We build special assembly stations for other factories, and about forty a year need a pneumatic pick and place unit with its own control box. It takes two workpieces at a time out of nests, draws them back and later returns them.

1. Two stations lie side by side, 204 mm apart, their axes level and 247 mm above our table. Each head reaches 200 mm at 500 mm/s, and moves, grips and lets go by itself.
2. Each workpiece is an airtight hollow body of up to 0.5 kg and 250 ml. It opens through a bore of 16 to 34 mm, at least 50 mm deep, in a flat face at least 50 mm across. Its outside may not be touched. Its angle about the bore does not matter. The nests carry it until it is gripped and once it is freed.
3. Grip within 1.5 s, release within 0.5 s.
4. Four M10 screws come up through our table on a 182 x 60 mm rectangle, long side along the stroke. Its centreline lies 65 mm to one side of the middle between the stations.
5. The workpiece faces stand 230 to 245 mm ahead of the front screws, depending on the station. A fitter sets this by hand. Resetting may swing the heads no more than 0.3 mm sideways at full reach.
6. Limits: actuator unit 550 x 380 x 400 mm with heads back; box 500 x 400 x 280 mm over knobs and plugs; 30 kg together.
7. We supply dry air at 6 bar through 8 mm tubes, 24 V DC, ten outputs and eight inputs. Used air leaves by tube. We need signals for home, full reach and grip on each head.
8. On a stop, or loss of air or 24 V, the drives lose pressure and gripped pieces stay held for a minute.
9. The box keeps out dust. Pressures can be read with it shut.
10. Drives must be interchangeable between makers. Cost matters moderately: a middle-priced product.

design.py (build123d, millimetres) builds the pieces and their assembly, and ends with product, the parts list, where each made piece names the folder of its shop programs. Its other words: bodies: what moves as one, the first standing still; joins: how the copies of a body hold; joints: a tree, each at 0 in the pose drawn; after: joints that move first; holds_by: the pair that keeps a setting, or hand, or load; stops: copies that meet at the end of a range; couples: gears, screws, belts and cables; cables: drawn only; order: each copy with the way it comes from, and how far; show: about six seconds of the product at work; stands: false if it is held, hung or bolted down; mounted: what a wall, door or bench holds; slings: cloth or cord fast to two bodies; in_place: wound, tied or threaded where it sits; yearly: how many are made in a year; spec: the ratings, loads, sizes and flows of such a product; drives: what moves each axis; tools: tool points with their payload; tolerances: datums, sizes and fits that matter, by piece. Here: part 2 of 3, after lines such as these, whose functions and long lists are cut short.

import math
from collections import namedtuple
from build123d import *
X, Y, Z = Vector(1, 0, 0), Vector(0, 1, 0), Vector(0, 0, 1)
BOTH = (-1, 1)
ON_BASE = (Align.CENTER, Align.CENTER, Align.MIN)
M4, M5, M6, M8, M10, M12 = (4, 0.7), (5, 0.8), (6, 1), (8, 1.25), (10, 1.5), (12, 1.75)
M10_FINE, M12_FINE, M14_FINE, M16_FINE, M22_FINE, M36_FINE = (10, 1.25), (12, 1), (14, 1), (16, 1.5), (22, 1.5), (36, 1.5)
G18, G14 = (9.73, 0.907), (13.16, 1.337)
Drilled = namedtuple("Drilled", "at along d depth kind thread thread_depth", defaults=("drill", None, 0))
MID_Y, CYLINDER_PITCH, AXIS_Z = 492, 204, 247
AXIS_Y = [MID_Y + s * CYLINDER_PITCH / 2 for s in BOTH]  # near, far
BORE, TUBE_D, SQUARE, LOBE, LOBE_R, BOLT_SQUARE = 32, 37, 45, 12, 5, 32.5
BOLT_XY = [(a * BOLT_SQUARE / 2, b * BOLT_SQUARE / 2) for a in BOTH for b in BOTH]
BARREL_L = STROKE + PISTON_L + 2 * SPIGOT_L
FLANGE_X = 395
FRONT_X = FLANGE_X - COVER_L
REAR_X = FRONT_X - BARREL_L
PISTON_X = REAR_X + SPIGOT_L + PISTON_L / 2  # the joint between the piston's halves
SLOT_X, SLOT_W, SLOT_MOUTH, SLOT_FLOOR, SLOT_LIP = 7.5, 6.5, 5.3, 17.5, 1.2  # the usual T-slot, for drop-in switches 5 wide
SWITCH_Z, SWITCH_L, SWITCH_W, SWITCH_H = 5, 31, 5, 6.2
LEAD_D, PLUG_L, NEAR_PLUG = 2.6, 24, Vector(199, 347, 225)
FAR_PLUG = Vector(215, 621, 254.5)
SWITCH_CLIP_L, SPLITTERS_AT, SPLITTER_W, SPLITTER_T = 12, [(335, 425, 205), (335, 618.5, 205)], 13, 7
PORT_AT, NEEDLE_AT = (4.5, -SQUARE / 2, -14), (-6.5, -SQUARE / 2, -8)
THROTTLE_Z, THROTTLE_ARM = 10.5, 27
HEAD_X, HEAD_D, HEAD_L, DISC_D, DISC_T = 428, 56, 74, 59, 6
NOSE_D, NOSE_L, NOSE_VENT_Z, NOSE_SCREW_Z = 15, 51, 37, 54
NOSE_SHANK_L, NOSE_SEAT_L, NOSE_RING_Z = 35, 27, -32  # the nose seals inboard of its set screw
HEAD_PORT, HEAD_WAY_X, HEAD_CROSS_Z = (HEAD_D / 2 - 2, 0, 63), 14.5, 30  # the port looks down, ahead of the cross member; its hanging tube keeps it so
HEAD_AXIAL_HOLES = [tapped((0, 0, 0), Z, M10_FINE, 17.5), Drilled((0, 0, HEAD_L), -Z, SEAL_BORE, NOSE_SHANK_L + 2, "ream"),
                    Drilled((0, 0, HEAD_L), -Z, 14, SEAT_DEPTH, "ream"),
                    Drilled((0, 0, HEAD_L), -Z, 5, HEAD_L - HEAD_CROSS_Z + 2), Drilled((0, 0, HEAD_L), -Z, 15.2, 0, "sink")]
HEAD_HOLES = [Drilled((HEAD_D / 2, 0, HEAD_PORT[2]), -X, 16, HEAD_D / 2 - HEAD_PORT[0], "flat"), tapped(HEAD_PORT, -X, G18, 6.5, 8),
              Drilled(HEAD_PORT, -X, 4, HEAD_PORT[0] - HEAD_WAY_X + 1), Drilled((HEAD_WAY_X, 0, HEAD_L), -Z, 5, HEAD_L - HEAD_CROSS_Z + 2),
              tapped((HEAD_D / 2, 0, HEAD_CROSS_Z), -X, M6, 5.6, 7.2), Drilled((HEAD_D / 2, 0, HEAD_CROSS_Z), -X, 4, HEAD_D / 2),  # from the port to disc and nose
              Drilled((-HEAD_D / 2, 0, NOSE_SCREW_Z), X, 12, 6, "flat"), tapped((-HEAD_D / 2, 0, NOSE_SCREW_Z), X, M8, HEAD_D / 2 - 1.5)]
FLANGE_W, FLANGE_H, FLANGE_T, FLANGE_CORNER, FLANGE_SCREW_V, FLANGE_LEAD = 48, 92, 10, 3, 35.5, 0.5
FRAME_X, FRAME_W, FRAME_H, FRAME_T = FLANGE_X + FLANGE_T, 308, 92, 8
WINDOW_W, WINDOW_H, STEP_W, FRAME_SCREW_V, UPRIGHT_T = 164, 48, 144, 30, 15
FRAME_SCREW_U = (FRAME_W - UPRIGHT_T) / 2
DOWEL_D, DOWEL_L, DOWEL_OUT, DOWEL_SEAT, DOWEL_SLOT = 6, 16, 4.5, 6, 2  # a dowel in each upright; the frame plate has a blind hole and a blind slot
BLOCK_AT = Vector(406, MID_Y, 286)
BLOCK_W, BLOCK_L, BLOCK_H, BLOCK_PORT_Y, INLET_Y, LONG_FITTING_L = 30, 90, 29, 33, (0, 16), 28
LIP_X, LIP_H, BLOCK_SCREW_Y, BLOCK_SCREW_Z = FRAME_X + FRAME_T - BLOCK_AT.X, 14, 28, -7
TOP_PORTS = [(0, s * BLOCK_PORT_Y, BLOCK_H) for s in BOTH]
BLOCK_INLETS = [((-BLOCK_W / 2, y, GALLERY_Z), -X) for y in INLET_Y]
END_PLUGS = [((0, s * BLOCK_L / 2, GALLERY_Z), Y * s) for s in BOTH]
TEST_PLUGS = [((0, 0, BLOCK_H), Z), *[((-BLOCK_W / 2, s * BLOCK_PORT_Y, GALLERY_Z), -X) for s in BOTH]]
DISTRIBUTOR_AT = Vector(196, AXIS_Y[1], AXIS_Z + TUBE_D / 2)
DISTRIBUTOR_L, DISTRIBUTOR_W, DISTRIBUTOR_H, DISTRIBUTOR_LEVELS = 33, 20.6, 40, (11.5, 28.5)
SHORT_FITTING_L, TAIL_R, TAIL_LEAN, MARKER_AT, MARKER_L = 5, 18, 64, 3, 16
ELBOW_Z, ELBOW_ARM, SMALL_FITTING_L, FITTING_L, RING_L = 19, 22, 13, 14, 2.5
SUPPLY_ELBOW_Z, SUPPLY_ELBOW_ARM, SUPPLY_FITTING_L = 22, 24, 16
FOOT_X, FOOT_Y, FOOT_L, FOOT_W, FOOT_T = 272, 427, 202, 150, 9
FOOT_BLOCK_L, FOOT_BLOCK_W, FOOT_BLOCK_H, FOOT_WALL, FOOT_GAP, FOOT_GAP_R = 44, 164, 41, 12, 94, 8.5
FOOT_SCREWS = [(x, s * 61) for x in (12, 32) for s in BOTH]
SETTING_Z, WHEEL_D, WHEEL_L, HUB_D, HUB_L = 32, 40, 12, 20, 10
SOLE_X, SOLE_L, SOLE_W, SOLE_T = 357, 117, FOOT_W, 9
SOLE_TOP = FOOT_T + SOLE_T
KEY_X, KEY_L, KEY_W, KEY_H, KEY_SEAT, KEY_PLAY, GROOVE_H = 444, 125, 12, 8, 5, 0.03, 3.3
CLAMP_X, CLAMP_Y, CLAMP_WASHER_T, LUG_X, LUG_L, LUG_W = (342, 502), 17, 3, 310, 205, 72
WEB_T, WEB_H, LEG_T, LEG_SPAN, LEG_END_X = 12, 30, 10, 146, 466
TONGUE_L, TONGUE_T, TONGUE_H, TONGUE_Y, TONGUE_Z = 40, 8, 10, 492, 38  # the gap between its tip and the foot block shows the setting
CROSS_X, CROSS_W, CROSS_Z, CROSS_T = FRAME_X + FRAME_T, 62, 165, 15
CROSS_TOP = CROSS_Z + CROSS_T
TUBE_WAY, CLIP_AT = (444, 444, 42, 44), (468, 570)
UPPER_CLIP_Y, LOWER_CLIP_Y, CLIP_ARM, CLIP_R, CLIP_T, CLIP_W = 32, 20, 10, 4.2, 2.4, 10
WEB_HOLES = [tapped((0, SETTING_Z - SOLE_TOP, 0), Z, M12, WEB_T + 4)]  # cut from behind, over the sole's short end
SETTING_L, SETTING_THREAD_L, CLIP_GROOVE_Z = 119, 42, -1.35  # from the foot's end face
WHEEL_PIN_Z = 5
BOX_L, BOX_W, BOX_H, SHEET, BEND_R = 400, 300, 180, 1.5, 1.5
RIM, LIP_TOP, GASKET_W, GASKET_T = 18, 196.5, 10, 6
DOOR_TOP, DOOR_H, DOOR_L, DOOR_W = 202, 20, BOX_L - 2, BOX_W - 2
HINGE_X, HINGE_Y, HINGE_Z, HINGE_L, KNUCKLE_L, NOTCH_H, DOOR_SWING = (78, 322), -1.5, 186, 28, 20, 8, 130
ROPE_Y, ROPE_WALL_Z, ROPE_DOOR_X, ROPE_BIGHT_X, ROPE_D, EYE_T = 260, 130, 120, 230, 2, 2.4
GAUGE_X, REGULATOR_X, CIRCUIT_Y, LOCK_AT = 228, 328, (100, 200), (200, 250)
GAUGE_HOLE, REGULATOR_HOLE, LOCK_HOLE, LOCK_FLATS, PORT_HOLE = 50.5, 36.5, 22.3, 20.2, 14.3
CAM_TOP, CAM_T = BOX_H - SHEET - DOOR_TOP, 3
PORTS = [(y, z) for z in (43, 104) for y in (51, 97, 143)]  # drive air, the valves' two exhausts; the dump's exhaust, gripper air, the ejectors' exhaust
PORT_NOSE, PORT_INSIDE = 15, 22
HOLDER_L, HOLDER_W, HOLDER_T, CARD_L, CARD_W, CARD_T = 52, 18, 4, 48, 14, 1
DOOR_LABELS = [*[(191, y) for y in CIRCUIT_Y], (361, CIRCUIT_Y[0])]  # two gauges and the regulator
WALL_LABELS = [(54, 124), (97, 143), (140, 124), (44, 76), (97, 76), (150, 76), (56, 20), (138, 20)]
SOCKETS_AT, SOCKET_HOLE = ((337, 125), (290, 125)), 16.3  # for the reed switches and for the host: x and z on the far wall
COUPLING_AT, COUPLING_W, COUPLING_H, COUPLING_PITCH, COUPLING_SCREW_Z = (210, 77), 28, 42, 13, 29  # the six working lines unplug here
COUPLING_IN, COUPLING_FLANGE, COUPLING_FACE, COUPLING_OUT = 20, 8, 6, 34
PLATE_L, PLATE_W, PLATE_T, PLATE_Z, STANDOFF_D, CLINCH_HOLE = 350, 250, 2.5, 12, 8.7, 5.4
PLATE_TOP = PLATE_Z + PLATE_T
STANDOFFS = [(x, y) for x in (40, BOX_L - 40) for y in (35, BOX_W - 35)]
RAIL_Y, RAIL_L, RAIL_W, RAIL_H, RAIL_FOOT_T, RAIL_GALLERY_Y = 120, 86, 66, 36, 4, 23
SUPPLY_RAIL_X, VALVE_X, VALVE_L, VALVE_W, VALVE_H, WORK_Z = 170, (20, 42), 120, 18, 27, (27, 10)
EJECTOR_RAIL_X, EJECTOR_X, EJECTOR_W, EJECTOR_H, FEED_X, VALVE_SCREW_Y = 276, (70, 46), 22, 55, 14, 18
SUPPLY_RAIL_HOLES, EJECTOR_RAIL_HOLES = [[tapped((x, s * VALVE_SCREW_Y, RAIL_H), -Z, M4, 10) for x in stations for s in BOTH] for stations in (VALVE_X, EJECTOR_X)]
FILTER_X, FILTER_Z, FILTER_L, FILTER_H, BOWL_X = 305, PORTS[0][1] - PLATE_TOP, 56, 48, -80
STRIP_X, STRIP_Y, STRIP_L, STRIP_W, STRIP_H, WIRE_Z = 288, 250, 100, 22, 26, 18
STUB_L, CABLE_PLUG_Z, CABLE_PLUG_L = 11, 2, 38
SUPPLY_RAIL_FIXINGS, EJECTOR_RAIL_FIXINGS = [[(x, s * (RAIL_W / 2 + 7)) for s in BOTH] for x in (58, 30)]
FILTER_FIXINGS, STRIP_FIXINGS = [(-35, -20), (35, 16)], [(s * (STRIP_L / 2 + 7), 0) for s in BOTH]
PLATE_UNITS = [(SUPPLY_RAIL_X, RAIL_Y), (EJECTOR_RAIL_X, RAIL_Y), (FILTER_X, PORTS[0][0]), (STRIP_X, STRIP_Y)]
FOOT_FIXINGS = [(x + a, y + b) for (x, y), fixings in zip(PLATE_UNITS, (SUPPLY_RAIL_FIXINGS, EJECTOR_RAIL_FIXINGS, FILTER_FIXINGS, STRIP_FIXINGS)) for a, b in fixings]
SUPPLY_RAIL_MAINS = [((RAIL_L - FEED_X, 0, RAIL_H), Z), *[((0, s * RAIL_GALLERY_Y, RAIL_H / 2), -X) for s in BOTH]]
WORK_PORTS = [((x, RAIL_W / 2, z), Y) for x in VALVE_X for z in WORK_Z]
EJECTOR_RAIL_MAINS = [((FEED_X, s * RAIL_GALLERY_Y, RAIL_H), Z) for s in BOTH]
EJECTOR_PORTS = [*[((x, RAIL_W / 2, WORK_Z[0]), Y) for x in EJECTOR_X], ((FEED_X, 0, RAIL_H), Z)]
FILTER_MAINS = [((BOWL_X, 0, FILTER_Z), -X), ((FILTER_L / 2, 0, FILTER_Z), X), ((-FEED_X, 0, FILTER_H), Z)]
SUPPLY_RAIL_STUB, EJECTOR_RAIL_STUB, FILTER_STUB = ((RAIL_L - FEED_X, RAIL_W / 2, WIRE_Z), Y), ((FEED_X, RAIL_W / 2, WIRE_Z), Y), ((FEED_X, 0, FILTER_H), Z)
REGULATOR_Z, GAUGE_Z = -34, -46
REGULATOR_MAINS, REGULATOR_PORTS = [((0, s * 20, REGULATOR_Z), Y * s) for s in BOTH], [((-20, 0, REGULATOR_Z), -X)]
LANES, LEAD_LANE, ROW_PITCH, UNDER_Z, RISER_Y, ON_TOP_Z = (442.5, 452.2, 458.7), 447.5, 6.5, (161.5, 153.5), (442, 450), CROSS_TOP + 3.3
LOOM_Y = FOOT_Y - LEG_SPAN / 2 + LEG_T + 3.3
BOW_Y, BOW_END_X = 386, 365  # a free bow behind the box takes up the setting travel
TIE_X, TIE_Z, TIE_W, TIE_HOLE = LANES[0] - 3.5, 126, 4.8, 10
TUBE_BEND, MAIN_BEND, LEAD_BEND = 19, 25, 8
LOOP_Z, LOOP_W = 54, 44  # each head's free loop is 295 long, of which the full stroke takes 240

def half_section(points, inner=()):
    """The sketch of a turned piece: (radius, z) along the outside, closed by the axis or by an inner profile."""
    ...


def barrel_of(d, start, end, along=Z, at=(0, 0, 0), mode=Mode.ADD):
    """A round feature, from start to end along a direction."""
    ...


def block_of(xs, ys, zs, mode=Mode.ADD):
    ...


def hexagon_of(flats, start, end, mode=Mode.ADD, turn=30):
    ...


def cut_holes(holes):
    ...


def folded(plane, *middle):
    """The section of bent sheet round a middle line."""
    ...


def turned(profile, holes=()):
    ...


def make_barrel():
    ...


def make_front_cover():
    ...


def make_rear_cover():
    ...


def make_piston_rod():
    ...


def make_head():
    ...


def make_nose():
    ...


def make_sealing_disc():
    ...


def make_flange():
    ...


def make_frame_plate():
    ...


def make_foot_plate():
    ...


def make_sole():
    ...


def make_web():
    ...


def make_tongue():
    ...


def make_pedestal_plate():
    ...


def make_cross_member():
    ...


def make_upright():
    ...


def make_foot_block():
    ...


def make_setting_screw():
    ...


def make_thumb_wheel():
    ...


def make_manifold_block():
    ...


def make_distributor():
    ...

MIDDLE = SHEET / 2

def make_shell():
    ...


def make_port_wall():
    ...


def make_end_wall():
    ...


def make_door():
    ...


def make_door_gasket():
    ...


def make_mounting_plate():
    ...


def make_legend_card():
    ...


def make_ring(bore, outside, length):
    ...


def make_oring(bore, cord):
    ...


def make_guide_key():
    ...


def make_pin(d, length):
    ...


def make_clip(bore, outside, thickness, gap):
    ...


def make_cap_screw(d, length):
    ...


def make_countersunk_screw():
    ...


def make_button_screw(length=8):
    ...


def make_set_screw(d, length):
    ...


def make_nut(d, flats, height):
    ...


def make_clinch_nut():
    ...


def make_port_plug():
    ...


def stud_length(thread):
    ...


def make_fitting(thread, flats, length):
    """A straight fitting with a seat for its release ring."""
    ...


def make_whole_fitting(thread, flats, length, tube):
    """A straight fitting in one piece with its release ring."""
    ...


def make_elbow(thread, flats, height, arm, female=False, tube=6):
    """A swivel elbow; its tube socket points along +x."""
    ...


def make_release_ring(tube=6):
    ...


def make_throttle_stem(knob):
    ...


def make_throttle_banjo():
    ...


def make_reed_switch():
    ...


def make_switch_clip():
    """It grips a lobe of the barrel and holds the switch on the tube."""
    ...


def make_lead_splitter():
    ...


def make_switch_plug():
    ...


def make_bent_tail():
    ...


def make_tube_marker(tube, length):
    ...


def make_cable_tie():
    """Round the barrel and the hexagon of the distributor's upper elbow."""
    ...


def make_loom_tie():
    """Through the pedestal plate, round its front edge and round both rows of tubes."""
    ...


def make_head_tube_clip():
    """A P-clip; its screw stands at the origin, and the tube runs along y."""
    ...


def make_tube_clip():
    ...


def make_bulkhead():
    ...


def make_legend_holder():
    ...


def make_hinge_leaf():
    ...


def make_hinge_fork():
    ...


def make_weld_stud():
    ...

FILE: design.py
def make_check_rope():
    wall, door = SHEET + EYE_T / 2, DOOR_TOP - SHEET - EYE_T / 2
    with BuildPart() as rope:
        with BuildLine(Plane.XZ):
            FilletPolyline((wall, ROPE_WALL_Z), (wall, 110), (ROPE_BIGHT_X, 110), (ROPE_BIGHT_X, 150), (70, 150), (70, door), (ROPE_DOOR_X, door), radius=12)
        with BuildSketch(Plane((wall, 0, ROPE_WALL_Z))):
            Circle(ROPE_D / 2)
        sweep()
        for at, way in (((wall, 0, ROPE_WALL_Z), X), ((ROPE_DOOR_X, 0, door), Z)):
            barrel_of(12, -EYE_T / 2, EYE_T / 2, way, at)
            barrel_of(6.4, -EYE_T / 2, EYE_T / 2, way, at, Mode.SUBTRACT)
    return rope.part


def make_lock_housing():
    with BuildPart() as housing:
        with BuildSketch():
            Circle(M22_FINE[0] / 2)
            Rectangle(LOCK_FLATS - 0.2, 30, mode=Mode.INTERSECT)
        extrude(amount=CAM_TOP - CAM_T)
        block_of((-12, 8), (-8, 12), (CAM_TOP - CAM_T, CAM_TOP + 0.2), Mode.SUBTRACT)  # what is left stops the cam at both ends
        with BuildSketch():
            RectangleRounded(38, 29, 3)
        extrude(amount=5.5)
        chamfer(housing.edges().group_by(Axis.Z)[-1], 1.5)
        with BuildSketch(Plane.XY.offset(5.5)):  # a sunk field at each end, and a dish round the key way
            with GridLocations(29, 0, 2, 1):
                RectangleRounded(4, 23, 1)
            Circle(11)
        extrude(amount=-0.5, mode=Mode.SUBTRACT)
        barrel_of(12.1, CAM_TOP, 0, mode=Mode.SUBTRACT)
        barrel_of(17.1, -6, 6, mode=Mode.SUBTRACT)
    return housing.part


def make_lock_spindle():
    with BuildPart() as spindle:
        revolve(half_section([(6, CAM_TOP), (6, -6), (8.5, -6), (8.5, 5.5), (5, 5.5), (5, -2), (2, -2), (2, 5)]), Axis.Z)
        block_of((2, 8), (-1, 1), (0, 6), Mode.SUBTRACT)  # double-bit key way
        block_of((-8, -2), (-1, 1), (0, 6), Mode.SUBTRACT)
        block_of((-4, 4), (-4, 4), (CAM_TOP - CAM_T + 0.2, CAM_TOP))
        barrel_of(6, CAM_TOP - CAM_T, CAM_TOP + 8, mode=Mode.SUBTRACT)
    return spindle.part


def make_lock_cam():
    with BuildPart() as cam:
        with BuildSketch():
            with Locations((0, 16)):
                SlotOverall(48, 16, rotation=90)
            Rectangle(8.05, 8.05, mode=Mode.SUBTRACT)
        extrude(amount=CAM_T)
        chamfer(cam.faces().sort_by(Axis.Z)[-1].outer_wire().edges(), 1)
    return cam.part


def make_gauge_case():
    with BuildPart() as case:
        revolve(half_section([(G18[0] / 2, -37), (G18[0] / 2, -22), (25, -22), (25, 0), (27, 0), (27, 6), (23, 6), (23, -1), (0.8, -1), (0.8, 1.6)]), Axis.Z)
        fillet(case.edges().group_by(Axis.Z)[-1].sort_by(SortBy.RADIUS)[-1], 3)
        barrel_of(3, -37, -20, mode=Mode.SUBTRACT)
    return case.part


def make_gauge_dial():
    with BuildPart() as dial:
        barrel_of(46, 0, 0.8)
        barrel_of(3, 0, 0.8, mode=Mode.SUBTRACT)
        with BuildSketch(Plane.XY.offset(0.8)):
            with PolarLocations(19, 11, -135, 270, endpoint=True):
                Rectangle(4.5, 0.7)
        extrude(amount=-0.3, mode=Mode.SUBTRACT)
    return dial.part


def make_gauge_pointer():
    with BuildPart() as pointer:
        with BuildSketch():
            Circle(2.2)
            Polygon((-8, -1.3), (20, -0.3), (20, 0.3), (-8, 1.3), align=None)
            Circle(0.8, mode=Mode.SUBTRACT)
        extrude(amount=1.4)
    return pointer.part


def make_gauge_clamp():
    with BuildPart() as clamp:
        extrude(folded(Plane.YZ, (-28, 0), (-28, MIDDLE - 24), (28, MIDDLE - 24), (28, 0)), 9, dir=X, both=True)
        barrel_of(10, -25, -20, mode=Mode.SUBTRACT)
    return clamp.part


def port_holes(ports, size=G18):
    for at, out in ports:
        barrel_of(size[0], -stud_length(size) - 2.5, 0, out, at, Mode.SUBTRACT)


def make_regulator():
    with BuildPart() as regulator:
        block_of((-20, 20), (-20, 20), (REGULATOR_Z - 18, REGULATOR_Z + 18))
        chamfer(regulator.edges().filter_by(Axis.Z), 4)
        revolve(half_section([(14, -60), (14, -17), (21, -17), (21, -SHEET), (18, -SHEET), (18, 8), (6, 8), (6, 30), (8, 30), (8, 33)]), Axis.Z)
        port_holes(REGULATOR_MAINS, G14)
        port_holes(REGULATOR_PORTS)
    return regulator.part


def make_regulator_knob():
    with BuildPart() as knob:
        revolve(half_section([(15.5, 8.2), (15.5, 22), (15, 46), (13, 48), (0, 48.5)], [(0, 33.2), (8.1, 33.2), (8.1, 29.9), (6.05, 29.9), (6.05, 8.2)]), Axis.Z)
        with BuildSketch(Plane.XY.offset(24)):
            with PolarLocations(16, 16):
                Circle(1.8)
        extrude(amount=25, mode=Mode.SUBTRACT)
    return knob.part


def make_ring_nut():
    with BuildPart() as nut:
        revolve(half_section([(21, 0), (21, 3), (20.3, 3.5), (20.3, 8), (19.3, 9)], [(15.8, 9), (15.8, 8.2), (18, 8.2), (18, 0)]), Axis.Z)
        with BuildSketch(Plane.XY.offset(3.5)):
            with PolarLocations(21, 24):
                Circle(1.2)
        extrude(amount=6, mode=Mode.SUBTRACT)
    return nut.part


def feet(fixings):
    for x, y in fixings:
        block_of((x - 8, x + 8), (y - 8, y + 8), (0, RAIL_FOOT_T))
        barrel_of(4.5, 0, RAIL_FOOT_T, Z, (x, y, 0), Mode.SUBTRACT)


def connector_stub(at, out):
    barrel_of(M12_FINE[0], 0, STUB_L, out, at)


def make_rail(mains, ports, stub, fixings, holes):
    with BuildPart() as rail:
        Box(RAIL_L, RAIL_W, RAIL_H, align=(Align.MIN, Align.CENTER, Align.MIN))
        chamfer(rail.edges().filter_by(Axis.Z), 1)
        feet(fixings)
        connector_stub(*stub)
        port_holes(mains, G14)
        port_holes(ports)
        cut_holes(holes)
    return rail.part


def make_valve():
    with BuildPart() as valve:
        Box(VALVE_W, RAIL_W, VALVE_H, align=ON_BASE)
        Box(VALVE_W - 3, VALVE_L, VALVE_H, align=ON_BASE)  # a pilot solenoid at each end
        chamfer(valve.edges().filter_by(Axis.Z), 0.5)
        with GridLocations(0, 2 * VALVE_SCREW_Y, 1, 2):
            Hole(4.5 / 2)
    return valve.part


def make_ejector():
    with BuildPart() as ejector:
        Box(EJECTOR_W, RAIL_W, EJECTOR_H, align=ON_BASE)
        chamfer(ejector.edges().filter_by(Axis.Z), 1)
        barrel_of(16, EJECTOR_H, EJECTOR_H + 6)  # the suction filter's cap
        with Locations(*[(0, s * VALVE_SCREW_Y, EJECTOR_H) for s in BOTH]):
            CounterBoreHole(4.5 / 2, 4, EJECTOR_H - VALVE_H)
    return ejector.part


def make_inlet_unit():
    with BuildPart() as unit:
        Box(FILTER_L, 40, FILTER_H, align=ON_BASE)
        chamfer(unit.edges().filter_by(Axis.Z), 3)
        feet(FILTER_FIXINGS)
        barrel_of(30, BOWL_X, 0, X, (0, 0, FILTER_Z))
        connector_stub(*FILTER_STUB)
        port_holes(FILTER_MAINS, G14)
    return unit.part


def make_terminal_strip():
    with BuildPart() as strip:
        Box(STRIP_L, STRIP_W, STRIP_H, align=ON_BASE)
        feet(STRIP_FIXINGS)
        with BuildSketch(Plane.XY.offset(STRIP_H)), GridLocations(5, STRIP_W / 2, 19, 2):
            Rectangle(3, 3)
        extrude(amount=-3, mode=Mode.SUBTRACT)
    return strip.part


def coupling_half(face, mouth, flange=0):
    """Half of the tube coupling, from the face where the halves meet to the mouths of its six push-in sockets."""
    way = math.copysign(1, mouth - face)
    with BuildPart() as half:
        with BuildSketch(Plane.XY.offset(face)):
            RectangleRounded(COUPLING_W, COUPLING_H, 2)
        extrude(amount=mouth - face - way * RING_L)
        if flange:
            with BuildSketch(Plane.XY.offset(-SHEET)):
                RectangleRounded(COUPLING_W + 6, 2 * COUPLING_SCREW_Z + 12, 4)
                with GridLocations(0, 2 * COUPLING_SCREW_Z, 1, 2):
                    Circle(M4[0] / 2, mode=Mode.SUBTRACT)
            extrude(amount=-flange)
        for d, depth, mode in ((11, RING_L, Mode.ADD), (6, 9, Mode.SUBTRACT), (4, abs(mouth - face), Mode.SUBTRACT)):
            with BuildSketch(Plane.XY.offset(mouth)), GridLocations(COUPLING_PITCH, COUPLING_PITCH, 2, 3):
                Circle(d / 2)
            extrude(amount=-way * depth, mode=mode)
    return half.part


def make_coupling_socket():
    return coupling_half(COUPLING_FACE, -COUPLING_IN, flange=COUPLING_FLANGE)


def make_coupling_plug():
    return coupling_half(COUPLING_FACE, COUPLING_OUT)


def make_panel_socket(d, pins):
    with BuildPart() as socket:
        revolve(half_section([(8, -12), (8, 0), (d / 2, 0), (d / 2, 4 + STUB_L)]), Axis.Z)
        hexagon_of(19, 0, 4)
        barrel_of(d - 3, 6, 4 + STUB_L, mode=Mode.SUBTRACT)
        with Locations((0, 0, 6)), PolarLocations(d / 2 - 3.5, pins):
            Cylinder(0.5, 6, align=ON_BASE)
    return socket.part


def make_cable_plug():
    return turned([(7.5, 0), (7.5, 13), (6, 13), (6, CABLE_PLUG_L - 10), (3.5, CABLE_PLUG_L)], [Drilled((0, 0, 0), Z, M12_FINE[0], STUB_L - CABLE_PLUG_Z, "flat")])


# ================================================================ places
def seat(at, out=Z, across=None):
    """A place whose z points along out, and whose x along across."""
    return Plane(Vector(at), x_dir=across, z_dir=out).location


def slant(angle, first, second):
    return first * math.cos(math.radians(angle)) + second * math.sin(math.radians(angle))


def on_axes(x, way=1, ports_outward=False):
    """One place on each cylinder's axis; the far body is turned over, so that its ports look outward too."""
    return [Pos(x, y, AXIS_Z) * Rot(180 * k * ports_outward, 0, 0) * Rot(0, 90 * way, 0) for k, y in enumerate(AXIS_Y)]


def within(frames, *places):
    return [frame * place for frame in frames for place in places]


def at_ports(frames, ports):
    return within(frames, *[seat(at, out) for at, out in ports])


def mouths(elbows, height, arm):
    return within(elbows, seat((arm, 0, height), X))


def standing(x, y, z):
    """A plate that stands along x, with its thickness toward -y."""
    return seat((x, y, z), -Y, X)


REAR_COVERS, FRONT_COVERS = on_axes(REAR_X, 1, True), on_axes(FRONT_X, -1, True)
COVERS = REAR_COVERS + FRONT_COVERS
SWITCHES = [*within(REAR_COVERS, Pos(SLOT_X, -SLOT_FLOOR, SWITCH_Z)), FRONT_COVERS[0] * Pos(0, TUBE_D / 2, SWITCH_Z) * Rot(0, 0, 180), FRONT_COVERS[1] * Pos(SLOT_X, -SLOT_FLOOR, SWITCH_Z)]
SPLITTERS = [seat(at, -X, Z) for at in SPLITTERS_AT]
HEADS, NOSES = on_axes(HEAD_X), within(on_axes(HEAD_X + HEAD_L), Rot(0, 0, 45))
THROTTLE_WAYS = [slant(235, X, Z), X, slant(191, X, Z), -Z]
THROTTLES = [seat((place * Pos(PORT_AT)).position, Y * s, way) for place, s, way in zip(COVERS, BOTH * 2, THROTTLE_WAYS)]
BLOCK, DISTRIBUTOR = Pos(BLOCK_AT), Pos(DISTRIBUTOR_AT)
BLOCK_FITTINGS = within([BLOCK], *[seat(at) for at in TOP_PORTS])
INLET_FITTINGS = within([BLOCK], *[seat(at, out, Y) for at, out in BLOCK_INLETS])
HEAD_FITTINGS = within(HEADS, seat(HEAD_PORT, X))
UPPER_CLIPS, LOWER_CLIPS = [[seat((x, y + s * (out - CLIP_ARM), z), X, Y * s) for s, y in zip(BOTH, AXIS_Y)]
                            for x, out, z in ((CROSS_X, UPPER_CLIP_Y, AXIS_Z), (CROSS_X + CROSS_W, LOWER_CLIP_Y, CROSS_Z + CROSS_T / 2))]
CLAMPS = [Pos(x, FOOT_Y + CLAMP_Y, SOLE_TOP) for x in CLAMP_X]
ELBOWS = within([DISTRIBUTOR], *[seat((s * DISTRIBUTOR_L / 2, 0, z), X * s, slant(angle, Y, Z)) for s, angle in ((-1, 176), (1, 184)) for z in DISTRIBUTOR_LEVELS],
                seat((0, DISTRIBUTOR_W / 2, DISTRIBUTOR_LEVELS[0]), Y, slant(38, X, Z)))
DISTRIBUTOR_FITTING = DISTRIBUTOR * Pos(0, 0, DISTRIBUTOR_H)
TOP_TAIL = DISTRIBUTOR_FITTING * Pos(0, 0, SHORT_FITTING_L) * Rot(0, 0, -15)
REGULATOR, LOCK = Pos(REGULATOR_X, CIRCUIT_Y[0], DOOR_TOP), Pos(*LOCK_AT, DOOR_TOP)
SUPPLY_ELBOWS = [REGULATOR * seat(at, out, -X) for at, out in REGULATOR_MAINS]
GAUGES = [Pos(GAUGE_X, y, DOOR_TOP) for y in CIRCUIT_Y]
GAUGE_ELBOWS = [gauge * seat((0, 0, GAUGE_Z + 15), -Z, way) for gauge, way in zip(GAUGES, (X, -X))]
BULKHEADS = [seat((0, y, z), -X, slant(70, Y, Z)) for y, z in PORTS]
LABELS = [*[seat((x, y, DOOR_TOP), Z, Y) for x, y in DOOR_LABELS], *[seat((0, y, z), -X, Y) for y, z in WALL_LABELS]]
ROPE_STUDS = [seat((SHEET, ROPE_Y, ROPE_WALL_Z), X), seat((ROPE_DOOR_X, ROPE_Y, DOOR_TOP - SHEET), -Z)]
HINGES = [Pos(x, HINGE_Y, HINGE_Z) for x in HINGE_X]
SUPPLY_RAIL, EJECTOR_RAIL, INLET_UNIT, STRIP = [Pos(x, y, PLATE_TOP) for x, y in PLATE_UNITS]
VALVE_SEATS = [rail * Pos(hole.at) for rail, holes in ((SUPPLY_RAIL, SUPPLY_RAIL_HOLES), (EJECTOR_RAIL, EJECTOR_RAIL_HOLES)) for hole in holes]
SUPPLY_FITTINGS = [*at_ports([INLET_UNIT], FILTER_MAINS), *at_ports([SUPPLY_RAIL], SUPPLY_RAIL_MAINS), *at_ports([EJECTOR_RAIL], EJECTOR_RAIL_MAINS)]
PLATE_FITTINGS = [*at_ports([SUPPLY_RAIL], WORK_PORTS), *at_ports([EJECTOR_RAIL], EJECTOR_PORTS)]
FITTINGS = [*HEAD_FITTINGS, *at_ports([REGULATOR], REGULATOR_PORTS), *PLATE_FITTINGS]
SETTING = seat((FOOT_X, FOOT_Y, SETTING_Z), X, -Z)
SOCKETS = [seat((x, BOX_W, z), Y, X) for x, z in SOCKETS_AT]
COUPLING = seat((COUPLING_AT[0], BOX_W, COUPLING_AT[1]), Y, X)
CABLE_PLUGS = within([SUPPLY_RAIL * seat(*SUPPLY_RAIL_STUB), EJECTOR_RAIL * seat(*EJECTOR_RAIL_STUB), INLET_UNIT * seat(*FILTER_STUB), SOCKETS[0] * Pos(0, 0, 4)],
                     Pos(0, 0, CABLE_PLUG_Z))


def copies(piece, places):
    return [place * piece for place in places]


if __name__ == "__main__":
    assembly = Compound(children=[
        Pos(FOOT_X, FOOT_Y, 0) * make_foot_plate(),  # Foot plate-1
        Pos(FOOT_X, FOOT_Y, FOOT_T) * make_foot_block(),  # Foot block-1
        *copies(make_countersunk_screw(), [seat((FOOT_X + x, FOOT_Y + y, 0.19), -Z) for x, y in FOOT_SCREWS]),  # Foot screw
        Pos(KEY_X, FOOT_Y, FOOT_T - KEY_SEAT) * make_guide_key(),  # Guide key-1
        *copies(make_ring(8.4, 20, CLAMP_WASHER_T), CLAMPS),  # Clamp washer
        *copies(make_cap_screw(8, 20), within(CLAMPS, Pos(0, 0, CLAMP_WASHER_T))),  # Clamp screw
        SETTING * make_setting_screw(),  # Setting screw-1
        SETTING * Pos(0, 0, FOOT_WALL) * make_thumb_wheel(),  # Thumb wheel-1
        SETTING * seat((-HUB_D / 2, 0, FOOT_WALL + WHEEL_PIN_Z), X) * make_clip(2.4, 4.08, HUB_D, 0.6),  # Wheel pin-1
        SETTING * Pos(0, 0, CLIP_GROOVE_Z) * make_clip(9, 18.5, 1.1, 7.6),  # Setting clip-1
        Pos(SOLE_X, FOOT_Y, FOOT_T) * make_sole(),  # Sole-1
        seat((SOLE_X, FOOT_Y, SOLE_TOP), X, Y) * make_web(),  # Web-1
        standing(SOLE_X, TONGUE_Y, TONGUE_Z) * make_tongue(),  # Tongue-1
        *copies(make_pedestal_plate(), [standing(LEG_END_X, FOOT_Y + (s * (LEG_SPAN - LEG_T) + LEG_T) / 2, SOLE_TOP) for s in BOTH]),  # Pedestal plate
        Pos(CROSS_X, MID_Y, CROSS_Z) * make_cross_member(),  # Cross member-1
        *copies(make_upright(), [standing(CROSS_X, MID_Y + s * FRAME_SCREW_U + UPRIGHT_T / 2, CROSS_TOP) for s in BOTH]),  # Upright
        Pos(*CLIP_AT, CROSS_TOP) * make_tube_clip(),  # Tube clip-1
        Pos(*CLIP_AT, CROSS_TOP + 2) * make_cap_screw(6, 16),  # Clip screw-1
        Pos(TIE_X, FOOT_Y - LEG_SPAN / 2, TIE_Z) * make_loom_tie(),  # Loom tie-1
        *copies(make_head_tube_clip(), UPPER_CLIPS + LOWER_CLIPS),  # Head tube clip
        *copies(make_cap_screw(4, 6), within(UPPER_CLIPS + LOWER_CLIPS, Pos(0, 0, CLIP_T))),  # Small clip screw
        *copies(make_pin(DOWEL_D, DOWEL_L), [seat((CROSS_X - DOWEL_OUT, MID_Y + s * FRAME_SCREW_U, AXIS_Z), X) for s in BOTH]),  # Frame dowel
        seat((FRAME_X, MID_Y, AXIS_Z), X, Y) * make_frame_plate(),  # Frame plate-1
        *copies(make_cap_screw(8, 20), [seat((FRAME_X, MID_Y + a * FRAME_SCREW_U, AXIS_Z + s * FRAME_SCREW_V), -X) for a in BOTH for s in BOTH]),  # Frame screw
        *copies(make_flange(), [seat((FLANGE_X, y, AXIS_Z), X, Y) for y in AXIS_Y]),  # Flange
        *copies(make_ring(8.4, 16, 1.6), [seat((FLANGE_X, y, AXIS_Z + s * FLANGE_SCREW_V), -X) for y in AXIS_Y for s in BOTH]),  # Flange washer
        *copies(make_cap_screw(8, 20), [seat((FLANGE_X - 1.6, y, AXIS_Z + s * FLANGE_SCREW_V), -X) for y in AXIS_Y for s in BOTH]),  # Flange screw
        *copies(make_cap_screw(6, 16), within(on_axes(FRAME_X - 6.4), *[Pos(x, y) for x, y in BOLT_XY])),  # Cylinder screw
        *copies(make_barrel(), REAR_COVERS),  # Cylinder barrel
        *copies(make_rear_cover(), REAR_COVERS),  # Rear cover
        *copies(make_front_cover(), FRONT_COVERS),  # Front cover
        *copies(make_reed_switch(), SWITCHES),  # Reed switch
        REAR_COVERS[0] * Pos(0, 0, BARREL_L - SWITCH_Z - SWITCH_CLIP_L) * make_switch_clip(),  # Switch clip-1
        *copies(make_lead_splitter(), SPLITTERS),  # Lead splitter
        *copies(make_switch_plug(), [seat(NEAR_PLUG, -Y), seat(FAR_PLUG, X)]),  # Switch plug
        *copies(make_throttle_stem(True), THROTTLES[:2]),  # Rear throttle stem
        *copies(make_throttle_stem(False), THROTTLES[2:]),  # Front throttle stem
        *copies(make_throttle_banjo(), THROTTLES),  # Throttle banjo
        *copies(make_release_ring(), mouths(THROTTLES, THROTTLE_Z, THROTTLE_ARM - RING_L)),  # Throttle collet
        *copies(make_piston_rod(), on_axes(PISTON_X)),  # Piston rod
        *copies(make_nut(10, 16, 5), on_axes(HEAD_X, -1)),  # Rod lock nut
        *copies(make_head(), HEADS),  # Head
        *copies(make_sealing_disc(), NOSES),  # Sealing disc
        *copies(make_nose(), NOSES),  # Nose
        *copies(make_oring(9.5, 1.5), within(NOSES, Pos(0, 0, NOSE_RING_Z))),  # Nose O-ring
        *copies(make_set_screw(8, 16), within(HEADS, seat((-22, 0, NOSE_SCREW_Z), -X))),  # Nose screw
        *copies(make_set_screw(6, 4), within(HEADS, seat((HEAD_D / 2, 0, HEAD_CROSS_Z), X))),  # Head stopper
        BLOCK * make_manifold_block(),  # Manifold block-1
        *copies(make_cap_screw(5, 16), [BLOCK * seat((BLOCK_W / 2, s * BLOCK_SCREW_Y, BLOCK_SCREW_Z), X) for s in BOTH]),  # Block screw
        *copies(make_fitting(M5, 10, SMALL_FITTING_L - RING_L), BLOCK_FITTINGS),  # Block fitting
        *copies(make_release_ring(), within(BLOCK_FITTINGS, Pos(0, 0, SMALL_FITTING_L - RING_L))),  # Block collet
        *copies(make_fitting(G18, 12, LONG_FITTING_L - RING_L), INLET_FITTINGS),  # Long fitting
        *copies(make_release_ring(), within(INLET_FITTINGS, Pos(0, 0, LONG_FITTING_L - RING_L))),  # Long fitting collet
        DISTRIBUTOR * make_distributor(),  # Distributor-1
        *copies(make_port_plug(), [*at_ports([BLOCK], END_PLUGS + TEST_PLUGS), *[DISTRIBUTOR * seat((0, -DISTRIBUTOR_W / 2, z), -Y) for z in DISTRIBUTOR_LEVELS]]),  # Port plug
        *copies(make_elbow(G18, 13, ELBOW_Z, ELBOW_ARM - RING_L), ELBOWS),  # Elbow
        *copies(make_release_ring(), mouths(ELBOWS, ELBOW_Z, ELBOW_ARM - RING_L)),  # Elbow collet
        *copies(make_whole_fitting(G18, 13, FITTING_L, 6), FITTINGS),  # Fitting
        *copies(make_whole_fitting(G14, 17, SUPPLY_FITTING_L, 8), SUPPLY_FITTINGS),  # Supply fitting
        *copies(make_elbow(G14, 17, SUPPLY_ELBOW_Z, SUPPLY_ELBOW_ARM - RING_L, tube=8), SUPPLY_ELBOWS),  # Supply elbow
        *copies(make_release_ring(8), mouths(SUPPLY_ELBOWS, SUPPLY_ELBOW_Z, SUPPLY_ELBOW_ARM - RING_L)),  # Supply elbow collet
        DISTRIBUTOR_FITTING * make_fitting(G18, 13, SHORT_FITTING_L),  # Short fitting-1
        TOP_TAIL * make_bent_tail(),  # Bent tail-1
        ELBOWS[4] * seat((ELBOW_ARM - 14, 0, ELBOW_Z), X) * make_ring(4, 6, 49),  # Straight tail-1
        *copies(make_tube_marker(6, MARKER_L), [TOP_TAIL * Pos(TAIL_R, 0, 0) * Rot(0, TAIL_LEAN, 0) * Pos(-TAIL_R, 0, 0) * Rot(0, 0, 220),
                                                *within(INLET_FITTINGS, Pos(0, 0, LONG_FITTING_L + MARKER_AT) * Rot(0, 0, -90))]),  # Small marker
        Pos(DISTRIBUTOR_AT.X + DISTRIBUTOR_L / 2 + 0.2, AXIS_Y[1], AXIS_Z) * make_cable_tie(),  # Cable tie-1
        Pos(0, 0, 0) * make_shell(),  # Shell-1
        Pos(0, BOX_W / 2, 0) * make_port_wall(),  # Port wall-1
        Pos(BOX_L, BOX_W / 2, 0) * Rot(0, 0, 180) * make_end_wall(),  # End wall-1
        *copies(make_ring(6, STANDOFF_D, PLATE_Z), [Pos(x, y) for x, y in STANDOFFS]),  # Standoff
        COUPLING * make_coupling_socket(),  # Tube coupling socket-1
        COUPLING * make_coupling_plug(),  # Tube coupling plug-1
        *copies(make_cap_screw(4, 10), within([COUPLING], *[Pos(0, s * COUPLING_SCREW_Z) for s in BOTH])),  # Coupling screw
        SOCKETS[0] * make_panel_socket(M12_FINE[0], 8),  # Sensor socket-1
        SOCKETS[1] * make_panel_socket(15.8, 19),  # Host socket-1
        *copies(make_nut(16, 19, 3), within(SOCKETS, seat((0, 0, -SHEET), -Z))),  # Socket nut
        *copies(make_cable_plug(), CABLE_PLUGS),  # Cable plug
        *copies(make_bulkhead(), BULKHEADS),  # Bulkhead
        *copies(make_release_ring(8), within(BULKHEADS, Pos(0, 0, PORT_NOSE))),  # Bulkhead collet
        *copies(make_nut(14, 17, 4), within(BULKHEADS, seat((0, 0, -SHEET), -Z))),  # Bulkhead nut
        *copies(make_ring(6, 8, 49), within(BULKHEADS, Pos(0, 0, 2))),  # Port tail
        *copies(make_tube_marker(8, 25), within(BULKHEADS, Pos(0, 0, 21))),  # Tube marker
        *copies(make_legend_holder(), LABELS),  # Legend holder
        *copies(make_legend_card(), within(LABELS, Pos(0, 0, HOLDER_T - CARD_T))),  # Legend card
        Pos(BOX_L / 2, BOX_W / 2, PLATE_Z) * make_mounting_plate(),  # Mounting plate-1
        *copies(make_button_screw(10), [Pos(x, y, PLATE_TOP) for x, y in STANDOFFS]),  # Plate screw
        *copies(make_clinch_nut(), [seat((x, y, PLATE_Z), -Z) for x, y in FOOT_FIXINGS]),  # Clinch nut
        SUPPLY_RAIL * make_rail(SUPPLY_RAIL_MAINS, WORK_PORTS, SUPPLY_RAIL_STUB, SUPPLY_RAIL_FIXINGS, SUPPLY_RAIL_HOLES),  # Supply rail-1
        *copies(make_valve(), within([SUPPLY_RAIL], *[Pos(x, 0, RAIL_H) for x in VALVE_X])),  # Cylinder valve
        EJECTOR_RAIL * make_rail(EJECTOR_RAIL_MAINS, EJECTOR_PORTS, EJECTOR_RAIL_STUB, EJECTOR_RAIL_FIXINGS, EJECTOR_RAIL_HOLES),  # Ejector rail-1
        *copies(make_ejector(), within([EJECTOR_RAIL], *[Pos(x, 0, RAIL_H) for x in EJECTOR_X])),  # Vacuum ejector
        *copies(make_cap_screw(4, 35), within(VALVE_SEATS, Pos(0, 0, VALVE_H))),  # Valve screw
        INLET_UNIT * make_inlet_unit(),  # Inlet unit-1
        STRIP * make_terminal_strip(),  # Terminal strip-1
        *copies(make_cap_screw(4, 10), [Pos(x, y, PLATE_TOP + RAIL_FOOT_T) for x, y in FOOT_FIXINGS]),  # Rail screw
        Pos(BOX_L / 2, BOX_W / 2, DOOR_TOP) * make_door(),  # Door-1
        Pos(BOX_L / 2, BOX_W / 2, DOOR_TOP - SHEET - GASKET_T) * make_door_gasket(),  # Door gasket-1
        *copies(make_hinge_leaf(), HINGES),  # Hinge leaf
        *copies(make_hinge_fork(), HINGES),  # Hinge fork
        *copies(make_pin(3, HINGE_L), within(HINGES, seat((-HINGE_L / 2, 0, 0), X))),  # Hinge pin
        *copies(make_weld_stud(), ROPE_STUDS),  # Rope stud
        Pos(0, ROPE_Y, 0) * make_check_rope(),  # Check rope-1
        *copies(make_nut(6, 10, 5.2), within(ROPE_STUDS, Pos(0, 0, EYE_T))),  # Rope nut
        LOCK * make_lock_housing(),  # Lock housing-1
        LOCK * make_lock_spindle(),  # Lock spindle-1
        LOCK * seat((0, 0, -SHEET), -Z) * make_nut(22, 27, 5),  # Lock nut-1
        LOCK * Pos(0, 0, CAM_TOP - CAM_T) * make_lock_cam(),  # Lock cam-1
        LOCK * seat((0, 0, CAM_TOP - CAM_T), -Z) * make_button_screw(),  # Cam screw-1
        *copies(make_gauge_case(), GAUGES),  # Gauge case
        *copies(make_gauge_dial(), within(GAUGES, Pos(0, 0, -1))),  # Gauge dial
        *copies(make_gauge_pointer(), within(GAUGES, Pos(0, 0, 0.2) * Rot(0, 0, -40))),  # Gauge pointer
        *copies(turned([(23, 3), (23, 4.5)]), GAUGES),  # Gauge window
        *copies(make_gauge_clamp(), within(GAUGES, Pos(0, 0, -SHEET))),  # Gauge clamp
        *copies(make_nut(G18[0], 14, 3.5), within(GAUGES, seat((0, 0, -SHEET - 24), -Z))),  # Gauge nut
        *copies(make_elbow(G18, 13, 15, ELBOW_ARM, female=True), GAUGE_ELBOWS),  # Gauge elbow
        REGULATOR * make_regulator(),  # Regulator-1
        REGULATOR * make_regulator_knob(),  # Regulator knob-1
        REGULATOR * make_ring_nut(),  # Ring nut-1
    ])

# ================================================================ tubes and leads
def route(*steps, radius=TUBE_BEND):
    """Straight runs joined by bends. A body's name among the corners says what carries those that follow; in the loom all lines bend alike."""
    corners, body = [], None
    for step in steps:
        if isinstance(step, str):
            body = step
        else:
            corners.append((body, Vector(step)))
    ways = [(b - a).normalized() for (_, a), (_, b) in zip(corners, corners[1:])]
    points = [(*corners[0], ways[0])]
    for (body, corner), before, after in zip(corners[1:], ways, ways[1:]):
        if before.dot(after) > 0.995:
            points.append((body, corner, (before + after).normalized()))
            continue
        half, r = math.radians(before.get_angle(after)) / 2, TUBE_BEND if corner.X >= LANES[0] else radius
        leg, crown = r * math.tan(half), (after - before).normalized() * r * (1 / math.cos(half) - 1)
        points += [(body, corner - before * leg, before), (body, corner + crown, (before + after).normalized()), (body, corner + after * leg, after)]
    return points + [(*corners[-1], ways[-1])]


def arch(*points):
    """A smooth curve that rises from the block and ends going down."""
    points = [Vector(p) for p in points]
    ways = [((b - a).normalized() + (c - b).normalized()).normalized() for a, b, c in zip(points, points[1:], points[2:])]
    return [("pedestal", p, way) for p, way in zip(points, [Z, *ways, -Z])]


def tube(points, d=6, finish="#1565c0 plastic"):
    return {"d": d, "finish": finish, "through": [[body, [round(v, 3) for v in at], [round(v, 4) for v in way]] for body, at, way in points]}


def main(*steps):
    return tube(route(*steps, radius=MAIN_BEND), 8)


def lead(*steps, d=LEAD_D):
    return tube(route(*steps, radius=max(LEAD_BEND, 3 * d)), d, "dark grey rubber")


def tip(place, height, reach=0):
    return (place * Pos(reach, 0, height)).position


def run_out(place, height, run):
    """From the mouth of a fitting or plug, straight on."""
    return [tip(place, height), tip(place, height + run)]


def from_bulkhead(k, x):
    return ["frame", (PORT_INSIDE, *PORTS[k]), (x, *PORTS[k])]


def down_into(k, fitting):
    mouth = tip(SUPPLY_FITTINGS[fitting], SUPPLY_FITTING_L)
    return main(*from_bulkhead(k, mouth.X), mouth)


def into_regulator(k, run):
    return ["door", *[tip(SUPPLY_ELBOWS[k], SUPPLY_ELBOW_Z, r) for r in (run, SUPPLY_ELBOW_ARM)]]


def on_coupling(row, level, y):
    return Vector(COUPLING_AT[0] + (0.5 - row) * COUPLING_PITCH, y, COUPLING_AT[1] + (1 - level) * COUPLING_PITCH)


def to_coupling(fitting, run, row, level, y, *by):
    return tube(route("frame", *run_out(PLATE_FITTINGS[fitting], FITTING_L, run), *by, on_coupling(row, level, y), on_coupling(row, level, BOX_W - COUPLING_IN)))


def climb(row, lane, z):
    y = LOOM_Y + row * ROW_PITCH
    return ["pedestal", (BOW_END_X, y, z), (lane, y, z), (lane, y, UNDER_Z[row])]


def loom(row, level, *onward):
    start = on_coupling(row, level, BOX_W + COUPLING_OUT)
    return tube(route("frame", start, on_coupling(row, level, BOW_Y + 10 * row), *climb(row, LANES[level], start.Z), *onward))


def over_cross_member(lane, y):
    return [(lane, 428, UNDER_Z[0]), (lane, 461, ON_TOP_Z), (lane, y, ON_TOP_Z)]


def to_block(row, y, z, x, run):
    """Up behind the frame plate, through its window, and through a marker into the block."""
    return loom(row, 0, (LANES[0], RISER_Y[row], UNDER_Z[row]), (LANES[0], RISER_Y[row], z), (LANES[0], y, z), (x, y, z),
                *[tip(INLET_FITTINGS[1 - row], LONG_FITTING_L + out) for out in (run, MARKER_AT + MARKER_L / 2, 0)])


def head_tube(k, *crown):
    """It stands still as far as the second clip; from there it hangs in a free loop ahead of the pedestal."""
    upper, lower, mouth = tip(UPPER_CLIPS[k], CLIP_R, CLIP_ARM), tip(LOWER_CLIPS[k], CLIP_R, CLIP_ARM), tip(HEAD_FITTINGS[k], FITTING_L)
    foot = Vector(lower.X, lower.Y, LOOP_Z)
    across = foot + Vector(mouth.X - lower.X, mouth.Y - lower.Y).normalized() * LOOP_W
    return tube(arch(tip(BLOCK_FITTINGS[1 - k], SMALL_FITTING_L), *crown, upper + Z * CLIP_W / 2)
                + route("pedestal", upper, upper - Z * 21, lower + Z * 24, foot, ("near rod", "far rod")[k], across, across + Z * 50, mouth - Z * 30, mouth))


def into_throttle(k, run=20):
    return [tip(THROTTLES[k], THROTTLE_Z, THROTTLE_ARM + reach) for reach in (run, 0)]


def reed_lead(k, run=10):
    return [(SWITCHES[k] * Pos(0, SLOT_FLOOR - SQUARE / 2, SWITCH_L + out)).position for out in (run, 0)]


def branch(k, side, run):
    return ["pedestal", *run_out(SPLITTERS[k] * Pos(side * (SPLITTER_W - SPLITTER_T) / 2, 0), PLUG_L, run)]


# Drive air, 6 bar from the host, 340 l/min while both cylinders run, in 8 x 6 tube, which loses 0.3 bar with its fittings:
#   bulkhead 1 > inlet unit (strainer, soft start, dump) > regulator and gauge 1 > supply rail > valve 1 (near) or 2 (far) > tube coupling > throttles > cylinder.
#   On both valves the upper work port feeds the rear cover and drives the rod out; the lower one draws it home.
# Gripper air, 6 bar and filtered, 120 l/min at most, on a feed of its own: bulkhead 5 > ejector rail and gauge 2.
#   Ejector 1 (near) or 2 (far) > tube coupling > its own gallery in the manifold block > head. The heads grip and let go each by itself.
#   The largest work reaches -0.7 bar in 1.2 s; the vacuum switch reports it, and the ejector rests at -0.8 bar behind its check valve. Blow-off frees the work in 0.25 s.
# All exhaust is piped out of the box, by bulkheads 2, 3, 4 and 6. The host's tubes take the place of the cut tails in the bulkheads.
# 24 V, 0.6 A, fused at 2 A in the host: host socket > 19 cores > terminal strip > a lead with an M12 plug to each of
#   the supply rail (four 1 W coils), the ejector rail (four 1 W coils, two vacuum switches) and the inlet unit (one 2 W coil, on two cores of its own),
#   and > sensor socket > a three-core lead to each cylinder > splitter > its two reed switches. The host has nine outputs and six inputs for them.
#   All M12 connectors are IEC 61076-2-101, A-coded, 8 poles. Ejector rail: 24 V, 0 V, four coils, two signals. Supply rail: 0 V, four coils.
#   Inlet unit: its coil's two cores. Sensor socket: 24 V on two bridged pins, one for each lead, and four signals.
# The host guards the heads' stroke. Its stop button and its guard's switch, in series, each cut the inlet unit's coil, which vents both cylinders back through the regulator.
#   Gripper air stays on; if that or the 24 V fails, the check valves keep the vacuum, and only blow-off lets the work go.
# The loom unplugs at the box. It is drawn for the two units side by side, and is cut longer where the box hangs further off
# Each tube ends at its fitting's mouth, and is cut longer by the depth of the sockets
LEAD_Z, STRIP_Z = COUPLING_AT[1] + COUPLING_PITCH / 2, PLATE_TOP + WIRE_Z
CABLES = [
    main("frame", (PORT_INSIDE, *PORTS[0]), tip(SUPPLY_FITTINGS[0], SUPPLY_FITTING_L)),
    main("frame", *run_out(SUPPLY_FITTINGS[1], SUPPLY_FITTING_L, 27), (376, 51, 122), (150, 30, 122), *into_regulator(0, 178)),
    main("frame", *run_out(SUPPLY_FITTINGS[3], SUPPLY_FITTING_L, 53.5), (80, 120, 120), *into_regulator(1, 248)),
    *[main(*from_bulkhead(k, 60), *run_out(SUPPLY_FITTINGS[k + 3], SUPPLY_FITTING_L, 38)[::-1]) for k in (1, 2)],
    down_into(3, 2), down_into(4, 6), down_into(5, 7),
    tube(route("door", *run_out(FITTINGS[2], FITTING_L, 10), *[tip(GAUGE_ELBOWS[0], 15, r) for r in (ELBOW_ARM + 10, ELBOW_ARM)])),
    tube(route("frame", *run_out(PLATE_FITTINGS[6], FITTING_L, 50.5), (262, 200, 115), (48, 200, 115), "door", *[tip(GAUGE_ELBOWS[1], 15, r) for r in (180, ELBOW_ARM)])),
    to_coupling(0, 25, 1, 2, 255), to_coupling(1, 18, 1, 1, 260, (181, 220, 56)), to_coupling(2, 25, 0, 1, 255), to_coupling(3, 30, 0, 2, 260),
    to_coupling(4, 55, 0, 0, 222), to_coupling(5, 38, 1, 0, 205),
    loom(1, 1, (LANES[1], 464, UNDER_Z[1]), (395, 464, UNDER_Z[1]), (350, 400, 198), (336, 357, 200), *into_throttle(2)),
    loom(1, 2, (LANES[2], 472, UNDER_Z[1]), (335, 472, UNDER_Z[1]), (240, 400, 217), (150, 400, 217), (87, 400, 204), *into_throttle(0)),
    loom(0, 2, *over_cross_member(LANES[2], 627), *into_throttle(3, 32.2)),
    loom(0, 1, *over_cross_member(LANES[1], 620.5), (392, 620.5, ON_TOP_Z), (320, 627, 228), *into_throttle(1, 145)),
    to_block(0, 562, 265, 322, 78), to_block(1, 560, 257, 312, 98),
    head_tube(0, (407, 516, 346), (409, 491, 357), (411, 460, 360), (414, 424, 352), (418, 393, 330), (419, 371, 302), (418, 361, 277)),
    head_tube(1, (405, 467, 345), (400, 491, 351), (402, 526, 347), (410, 558, 339), (417, 581, 322), (419, 595, 298), (418, 609, 279), (417, 622, 266)),
    *[lead("frame", *run_out(CABLE_PLUGS[k], CABLE_PLUG_L, 16), (x, 222, STRIP_Z), (x, STRIP_Y - STRIP_W / 2, STRIP_Z), d=5) for k, x in ((0, 273), (1, 318))],
    lead("frame", *run_out(CABLE_PLUGS[2], CABLE_PLUG_L, 10), (368, 78, 112), (368, 78, 20), (368, 222, 20), (333, 222, STRIP_Z), (333, STRIP_Y - STRIP_W / 2, STRIP_Z), d=3),
    *[lead("frame", *run_out(socket, -12, -38), (x, STRIP_Y, 70), (x, STRIP_Y, PLATE_TOP + STRIP_H), d=d) for socket, x, d in zip(SOCKETS, (328, 283), (4, 7))],
    lead("frame", *run_out(CABLE_PLUGS[3] * Pos(LEAD_D / 2, 0), CABLE_PLUG_L, 14), (295, 400, 100), (300, 402, LEAD_Z), *climb(1, LEAD_LANE, LEAD_Z),
         (LEAD_LANE, 458, UNDER_Z[1]), (400, 458, UNDER_Z[1]), (386, 436, 182), *run_out(SPLITTERS[0], 0, -25)[::-1]),
    lead(*branch(0, -1, 13), (270, 385, 211), (210, 385, 211), (210, 314, 211), NEAR_PLUG - Y * 33, NEAR_PLUG - Y * PLUG_L),
    lead("pedestal", NEAR_PLUG, NEAR_PLUG + Y * 8.5, (148, 353, 224.5), (148, 351, 241), (174, 351, 241), *reed_lead(0)),
    lead("frame", *run_out(CABLE_PLUGS[3] * Pos(-LEAD_D / 2, 0), CABLE_PLUG_L, 9), (300, 353, 110), (300, 360, LEAD_Z), *climb(0, LEAD_LANE, LEAD_Z), *over_cross_member(LEAD_LANE, 615.5),
         (392, 615.5, ON_TOP_Z), (362, 615.5, 205), *run_out(SPLITTERS[1], 0, -10)[::-1]),
    lead(*branch(1, -1, 20), FAR_PLUG + X * 45, FAR_PLUG + X * PLUG_L),
    lead("pedestal", FAR_PLUG, FAR_PLUG - X * 25, *reed_lead(1)),
    lead(*branch(0, 1, 12), *reed_lead(2, 33)), lead(*branch(1, 1, 12), (299, 619, AXIS_Z - SLOT_X), *reed_lead(3)),
]


# ================================================================ product
def named(piece, *numbers):
    return [f"{piece}-{n}" for n in numbers]


def each(pieces, *numbers):
    return [copy for piece in pieces.split(", ") for copy in named(piece, *numbers)]


def upto(last, first=1):
    return range(first, last + 1)


def put(names, way, travel):
    return {"put": [names] if isinstance(names, str) else names, "from": list(way), "travel": travel}


def group(name, first, *steps):
    return {"group": name, "steps": [{"put": [first] if isinstance(first, str) else first}, *steps]}


def screwed_in(pieces, places, first=1):
    """Steps that bring each copy in along its own axis."""
    return [put(each(pieces, n), Plane(place).z_dir, 10) for n, place in enumerate(places, first)]


def thread(size, start, end, male=True):
    return {"male": male, "d": size[0], "pitch": size[1], "from": list(start), "to": list(end)}


def axial(size, start, end, male=True):
    return [thread(size, (0, 0, start), (0, 0, end), male)]


def threads_of(holes):
    return [thread(h.thread, h.at, Vector(h.at) + h.along * h.thread_depth, False) for h in holes if h.thread]


def port_threads(ports, size=G18):
    return [thread(size, at, Vector(at) - out * (stud_length(size) + 2.5), False) for at, out in ports]


def stub_thread(at, out):
    return [thread(M12_FINE, at, Vector(at) + out * STUB_L)]


def made(folder, material, finish, **more):
    return {"folder": folder, "material": material, "finish": finish, **more}


def bought(name, material, finish, grams, threads=None, **more):
    return {"bought": name, "material": material, "finish": finish, "grams": grams, **({"threads": threads} if threads else {}), **more}


def black(name):
    return {"bought": name, "finish": "blackened steel"}


def cylinder_steps(n):
    """Cylinder n with its flange, and its head, built on the bench."""
    out, rear, front = Y * BOTH[n - 1], n, n + 2
    return [
        group(f"cylinder {n}", each("Cylinder barrel, Front cover, Rear cover, Piston rod", n),
              put(f"Flange-{n}", X, 55), put(named("Cylinder screw", *upto(4 * n, 4 * n - 3)), X, 25), put(f"Reed switch-{rear}", out, 10), put(f"Reed switch-{front}", Y, 10),
              put([f"Rear throttle stem-{n}", *each("Throttle banjo, Throttle collet", rear)], out, 10),
              put([f"Front throttle stem-{n}", *each("Throttle banjo, Throttle collet", front)], out, 10)),
        group(f"nose {n}", f"Nose-{n}", put(f"Nose O-ring-{n}", -X, 6)),
        group(f"head {n}", f"Head-{n}", put(f"Sealing disc-{n}", X, 10), put(f"@nose {n}", X, 45), put(f"Nose screw-{n}", Z, 25),
              put(f"Head stopper-{n}", -Z, 8), put(f"Fitting-{n}", -Z, 8)),
        put(f"@cylinder {n}", -X, 55), put(named("Flange washer", 2 * n - 1, 2 * n), -X, 10), put(named("Flange screw", 2 * n - 1, 2 * n), -X, 25),
        put(f"Rod lock nut-{n}", X, 25), put(f"@head {n}", X, 35),
    ]


S235, DC01, AL, FREE_STEEL, BRASS = "mild steel S235", "steel DC01", "aluminium 6061-T6", "free-cutting steel 11SMnPb30", "brass C360"
GREEN, GREY, BLUE, NAVY, BLACK = "#8f957f paint", "#c9cbd0 paint", "#1565c0 plastic", "#232f9c plastic", "black plastic"
# Head, rod and payload bend the rod at full stroke as 14 N across its end would
CYLINDER = ("double-acting pneumatic cylinder ISO 15552, 32 x 200, 10 bar, magnetic piston, captive cushion screws, elastic buffers, "
            "hard-chromed rod for 20 N of side load at full stroke")
VALVE_TERMINAL = "valve terminal with two 5/2 double-solenoid valves, 24 V 1 W, 600 l/min, 10 bar, G1/4 supply and ducted exhausts, G1/8 work ports, M12 connector, 8 poles"
EJECTOR_TERMINAL = ("manifold of two compact vacuum ejectors, nozzle 1.0, -0.85 bar, each with suction and blow-off valves 24 V 1 W, check valve, suction filter "
                    "and vacuum switch with air saving; G1/4 supply and ducted exhaust, M12 connector, 8 poles")
TUBE_COUPLING = "keyed, latching multi-coupling for six 6 mm tubes, panel mounted, -1 to 10 bar"
THROTTLE, ELBOW, SUPPLY_ELBOW = "one-way banjo throttle G1/8 for 6 mm tube", "push-in swivel elbow G1/8 for 6 mm tube", "push-in swivel elbow G1/4 for 8 mm tube"
SMALL_FITTING, LONG_FITTING = "push-in fitting M5 for 6 mm tube", "long push-in fitting G1/8 with hexagon socket, for 6 mm tube"
BULKHEAD, GAUGE = "push-in bulkhead union M14x1 for 8 mm tube", "panel gauge 50 mm, G1/8 at the back, 0 to 10 bar"
QUARTER_TURN, PRESSURE_REGULATOR = "quarter-turn enclosure lock, double bit", "non-relieving pressure regulator G1/4 with reverse flow, 0.5 to 10 bar, 1000 l/min, M36x1.5 neck"
ROD_PIECES = "Piston rod, Rod lock nut, Head, Sealing disc, Nose, Nose O-ring, Nose screw, Head stopper, Fitting"
G18_STUD, G14_STUD, M5_STUD = [axial(size, 0, -stud_length(size)) for size in (G18, G14, M5)]

product = {
    "name": "Pneumatic pick and place unit with control box",
    "yearly": 40,
    "pieces": {
        "Foot plate": made("foot_plate", S235, GREEN),
        "Foot block": made("foot_block", S235, GREEN),
        "Setting screw": made("setting_screw", FREE_STEEL, "zinc steel", threads=axial(M12, SETTING_L - SETTING_THREAD_L, SETTING_L)),
        "Thumb wheel": made("thumb_wheel", AL, "aluminium"),
        "Sole": made("sole", S235, GREEN),
        "Web": made("web", S235, GREEN, threads=threads_of(WEB_HOLES)),
        "Tongue": made("tongue", S235, GREEN),
        "Pedestal plate": made("pedestal_plate", S235, GREEN),
        "Cross member": made("cross_member", S235, GREEN),
        "Upright": made("upright", S235, GREEN),
        "Frame plate": made("frame_plate", S235, "zinc steel"),
        "Flange": made("flange", S235, "zinc steel"),
        "Head": made("head", AL, "aluminium", threads=threads_of(HEAD_AXIAL_HOLES + HEAD_HOLES)),
        "Nose": made("nose", AL, "aluminium"),
        "Sealing disc": made("sealing_disc", "rubber NR", "#9a7b52 rubber"),
        "Manifold block": made("manifold_block", AL, "aluminium"),
        "Distributor": made("distributor", AL, "#1c1c1e anodised"),
        "Shell": made("shell", DC01, GREY),
        "Port wall": made("port_wall", DC01, GREY),
        "End wall": made("end_wall", DC01, GREY),
        "Door": made("door", DC01, GREY),
        "Door gasket": made("door_gasket", "foam", "black rubber"),
        "Mounting plate": made("mounting_plate", "galvanised steel DX51D", "zinc steel"),
        "Legend card": made("legend_card", "ABS", "white plastic"),
        "Cylinder barrel": bought(CYLINDER, "aluminium 6063-T6", "aluminium", 480),
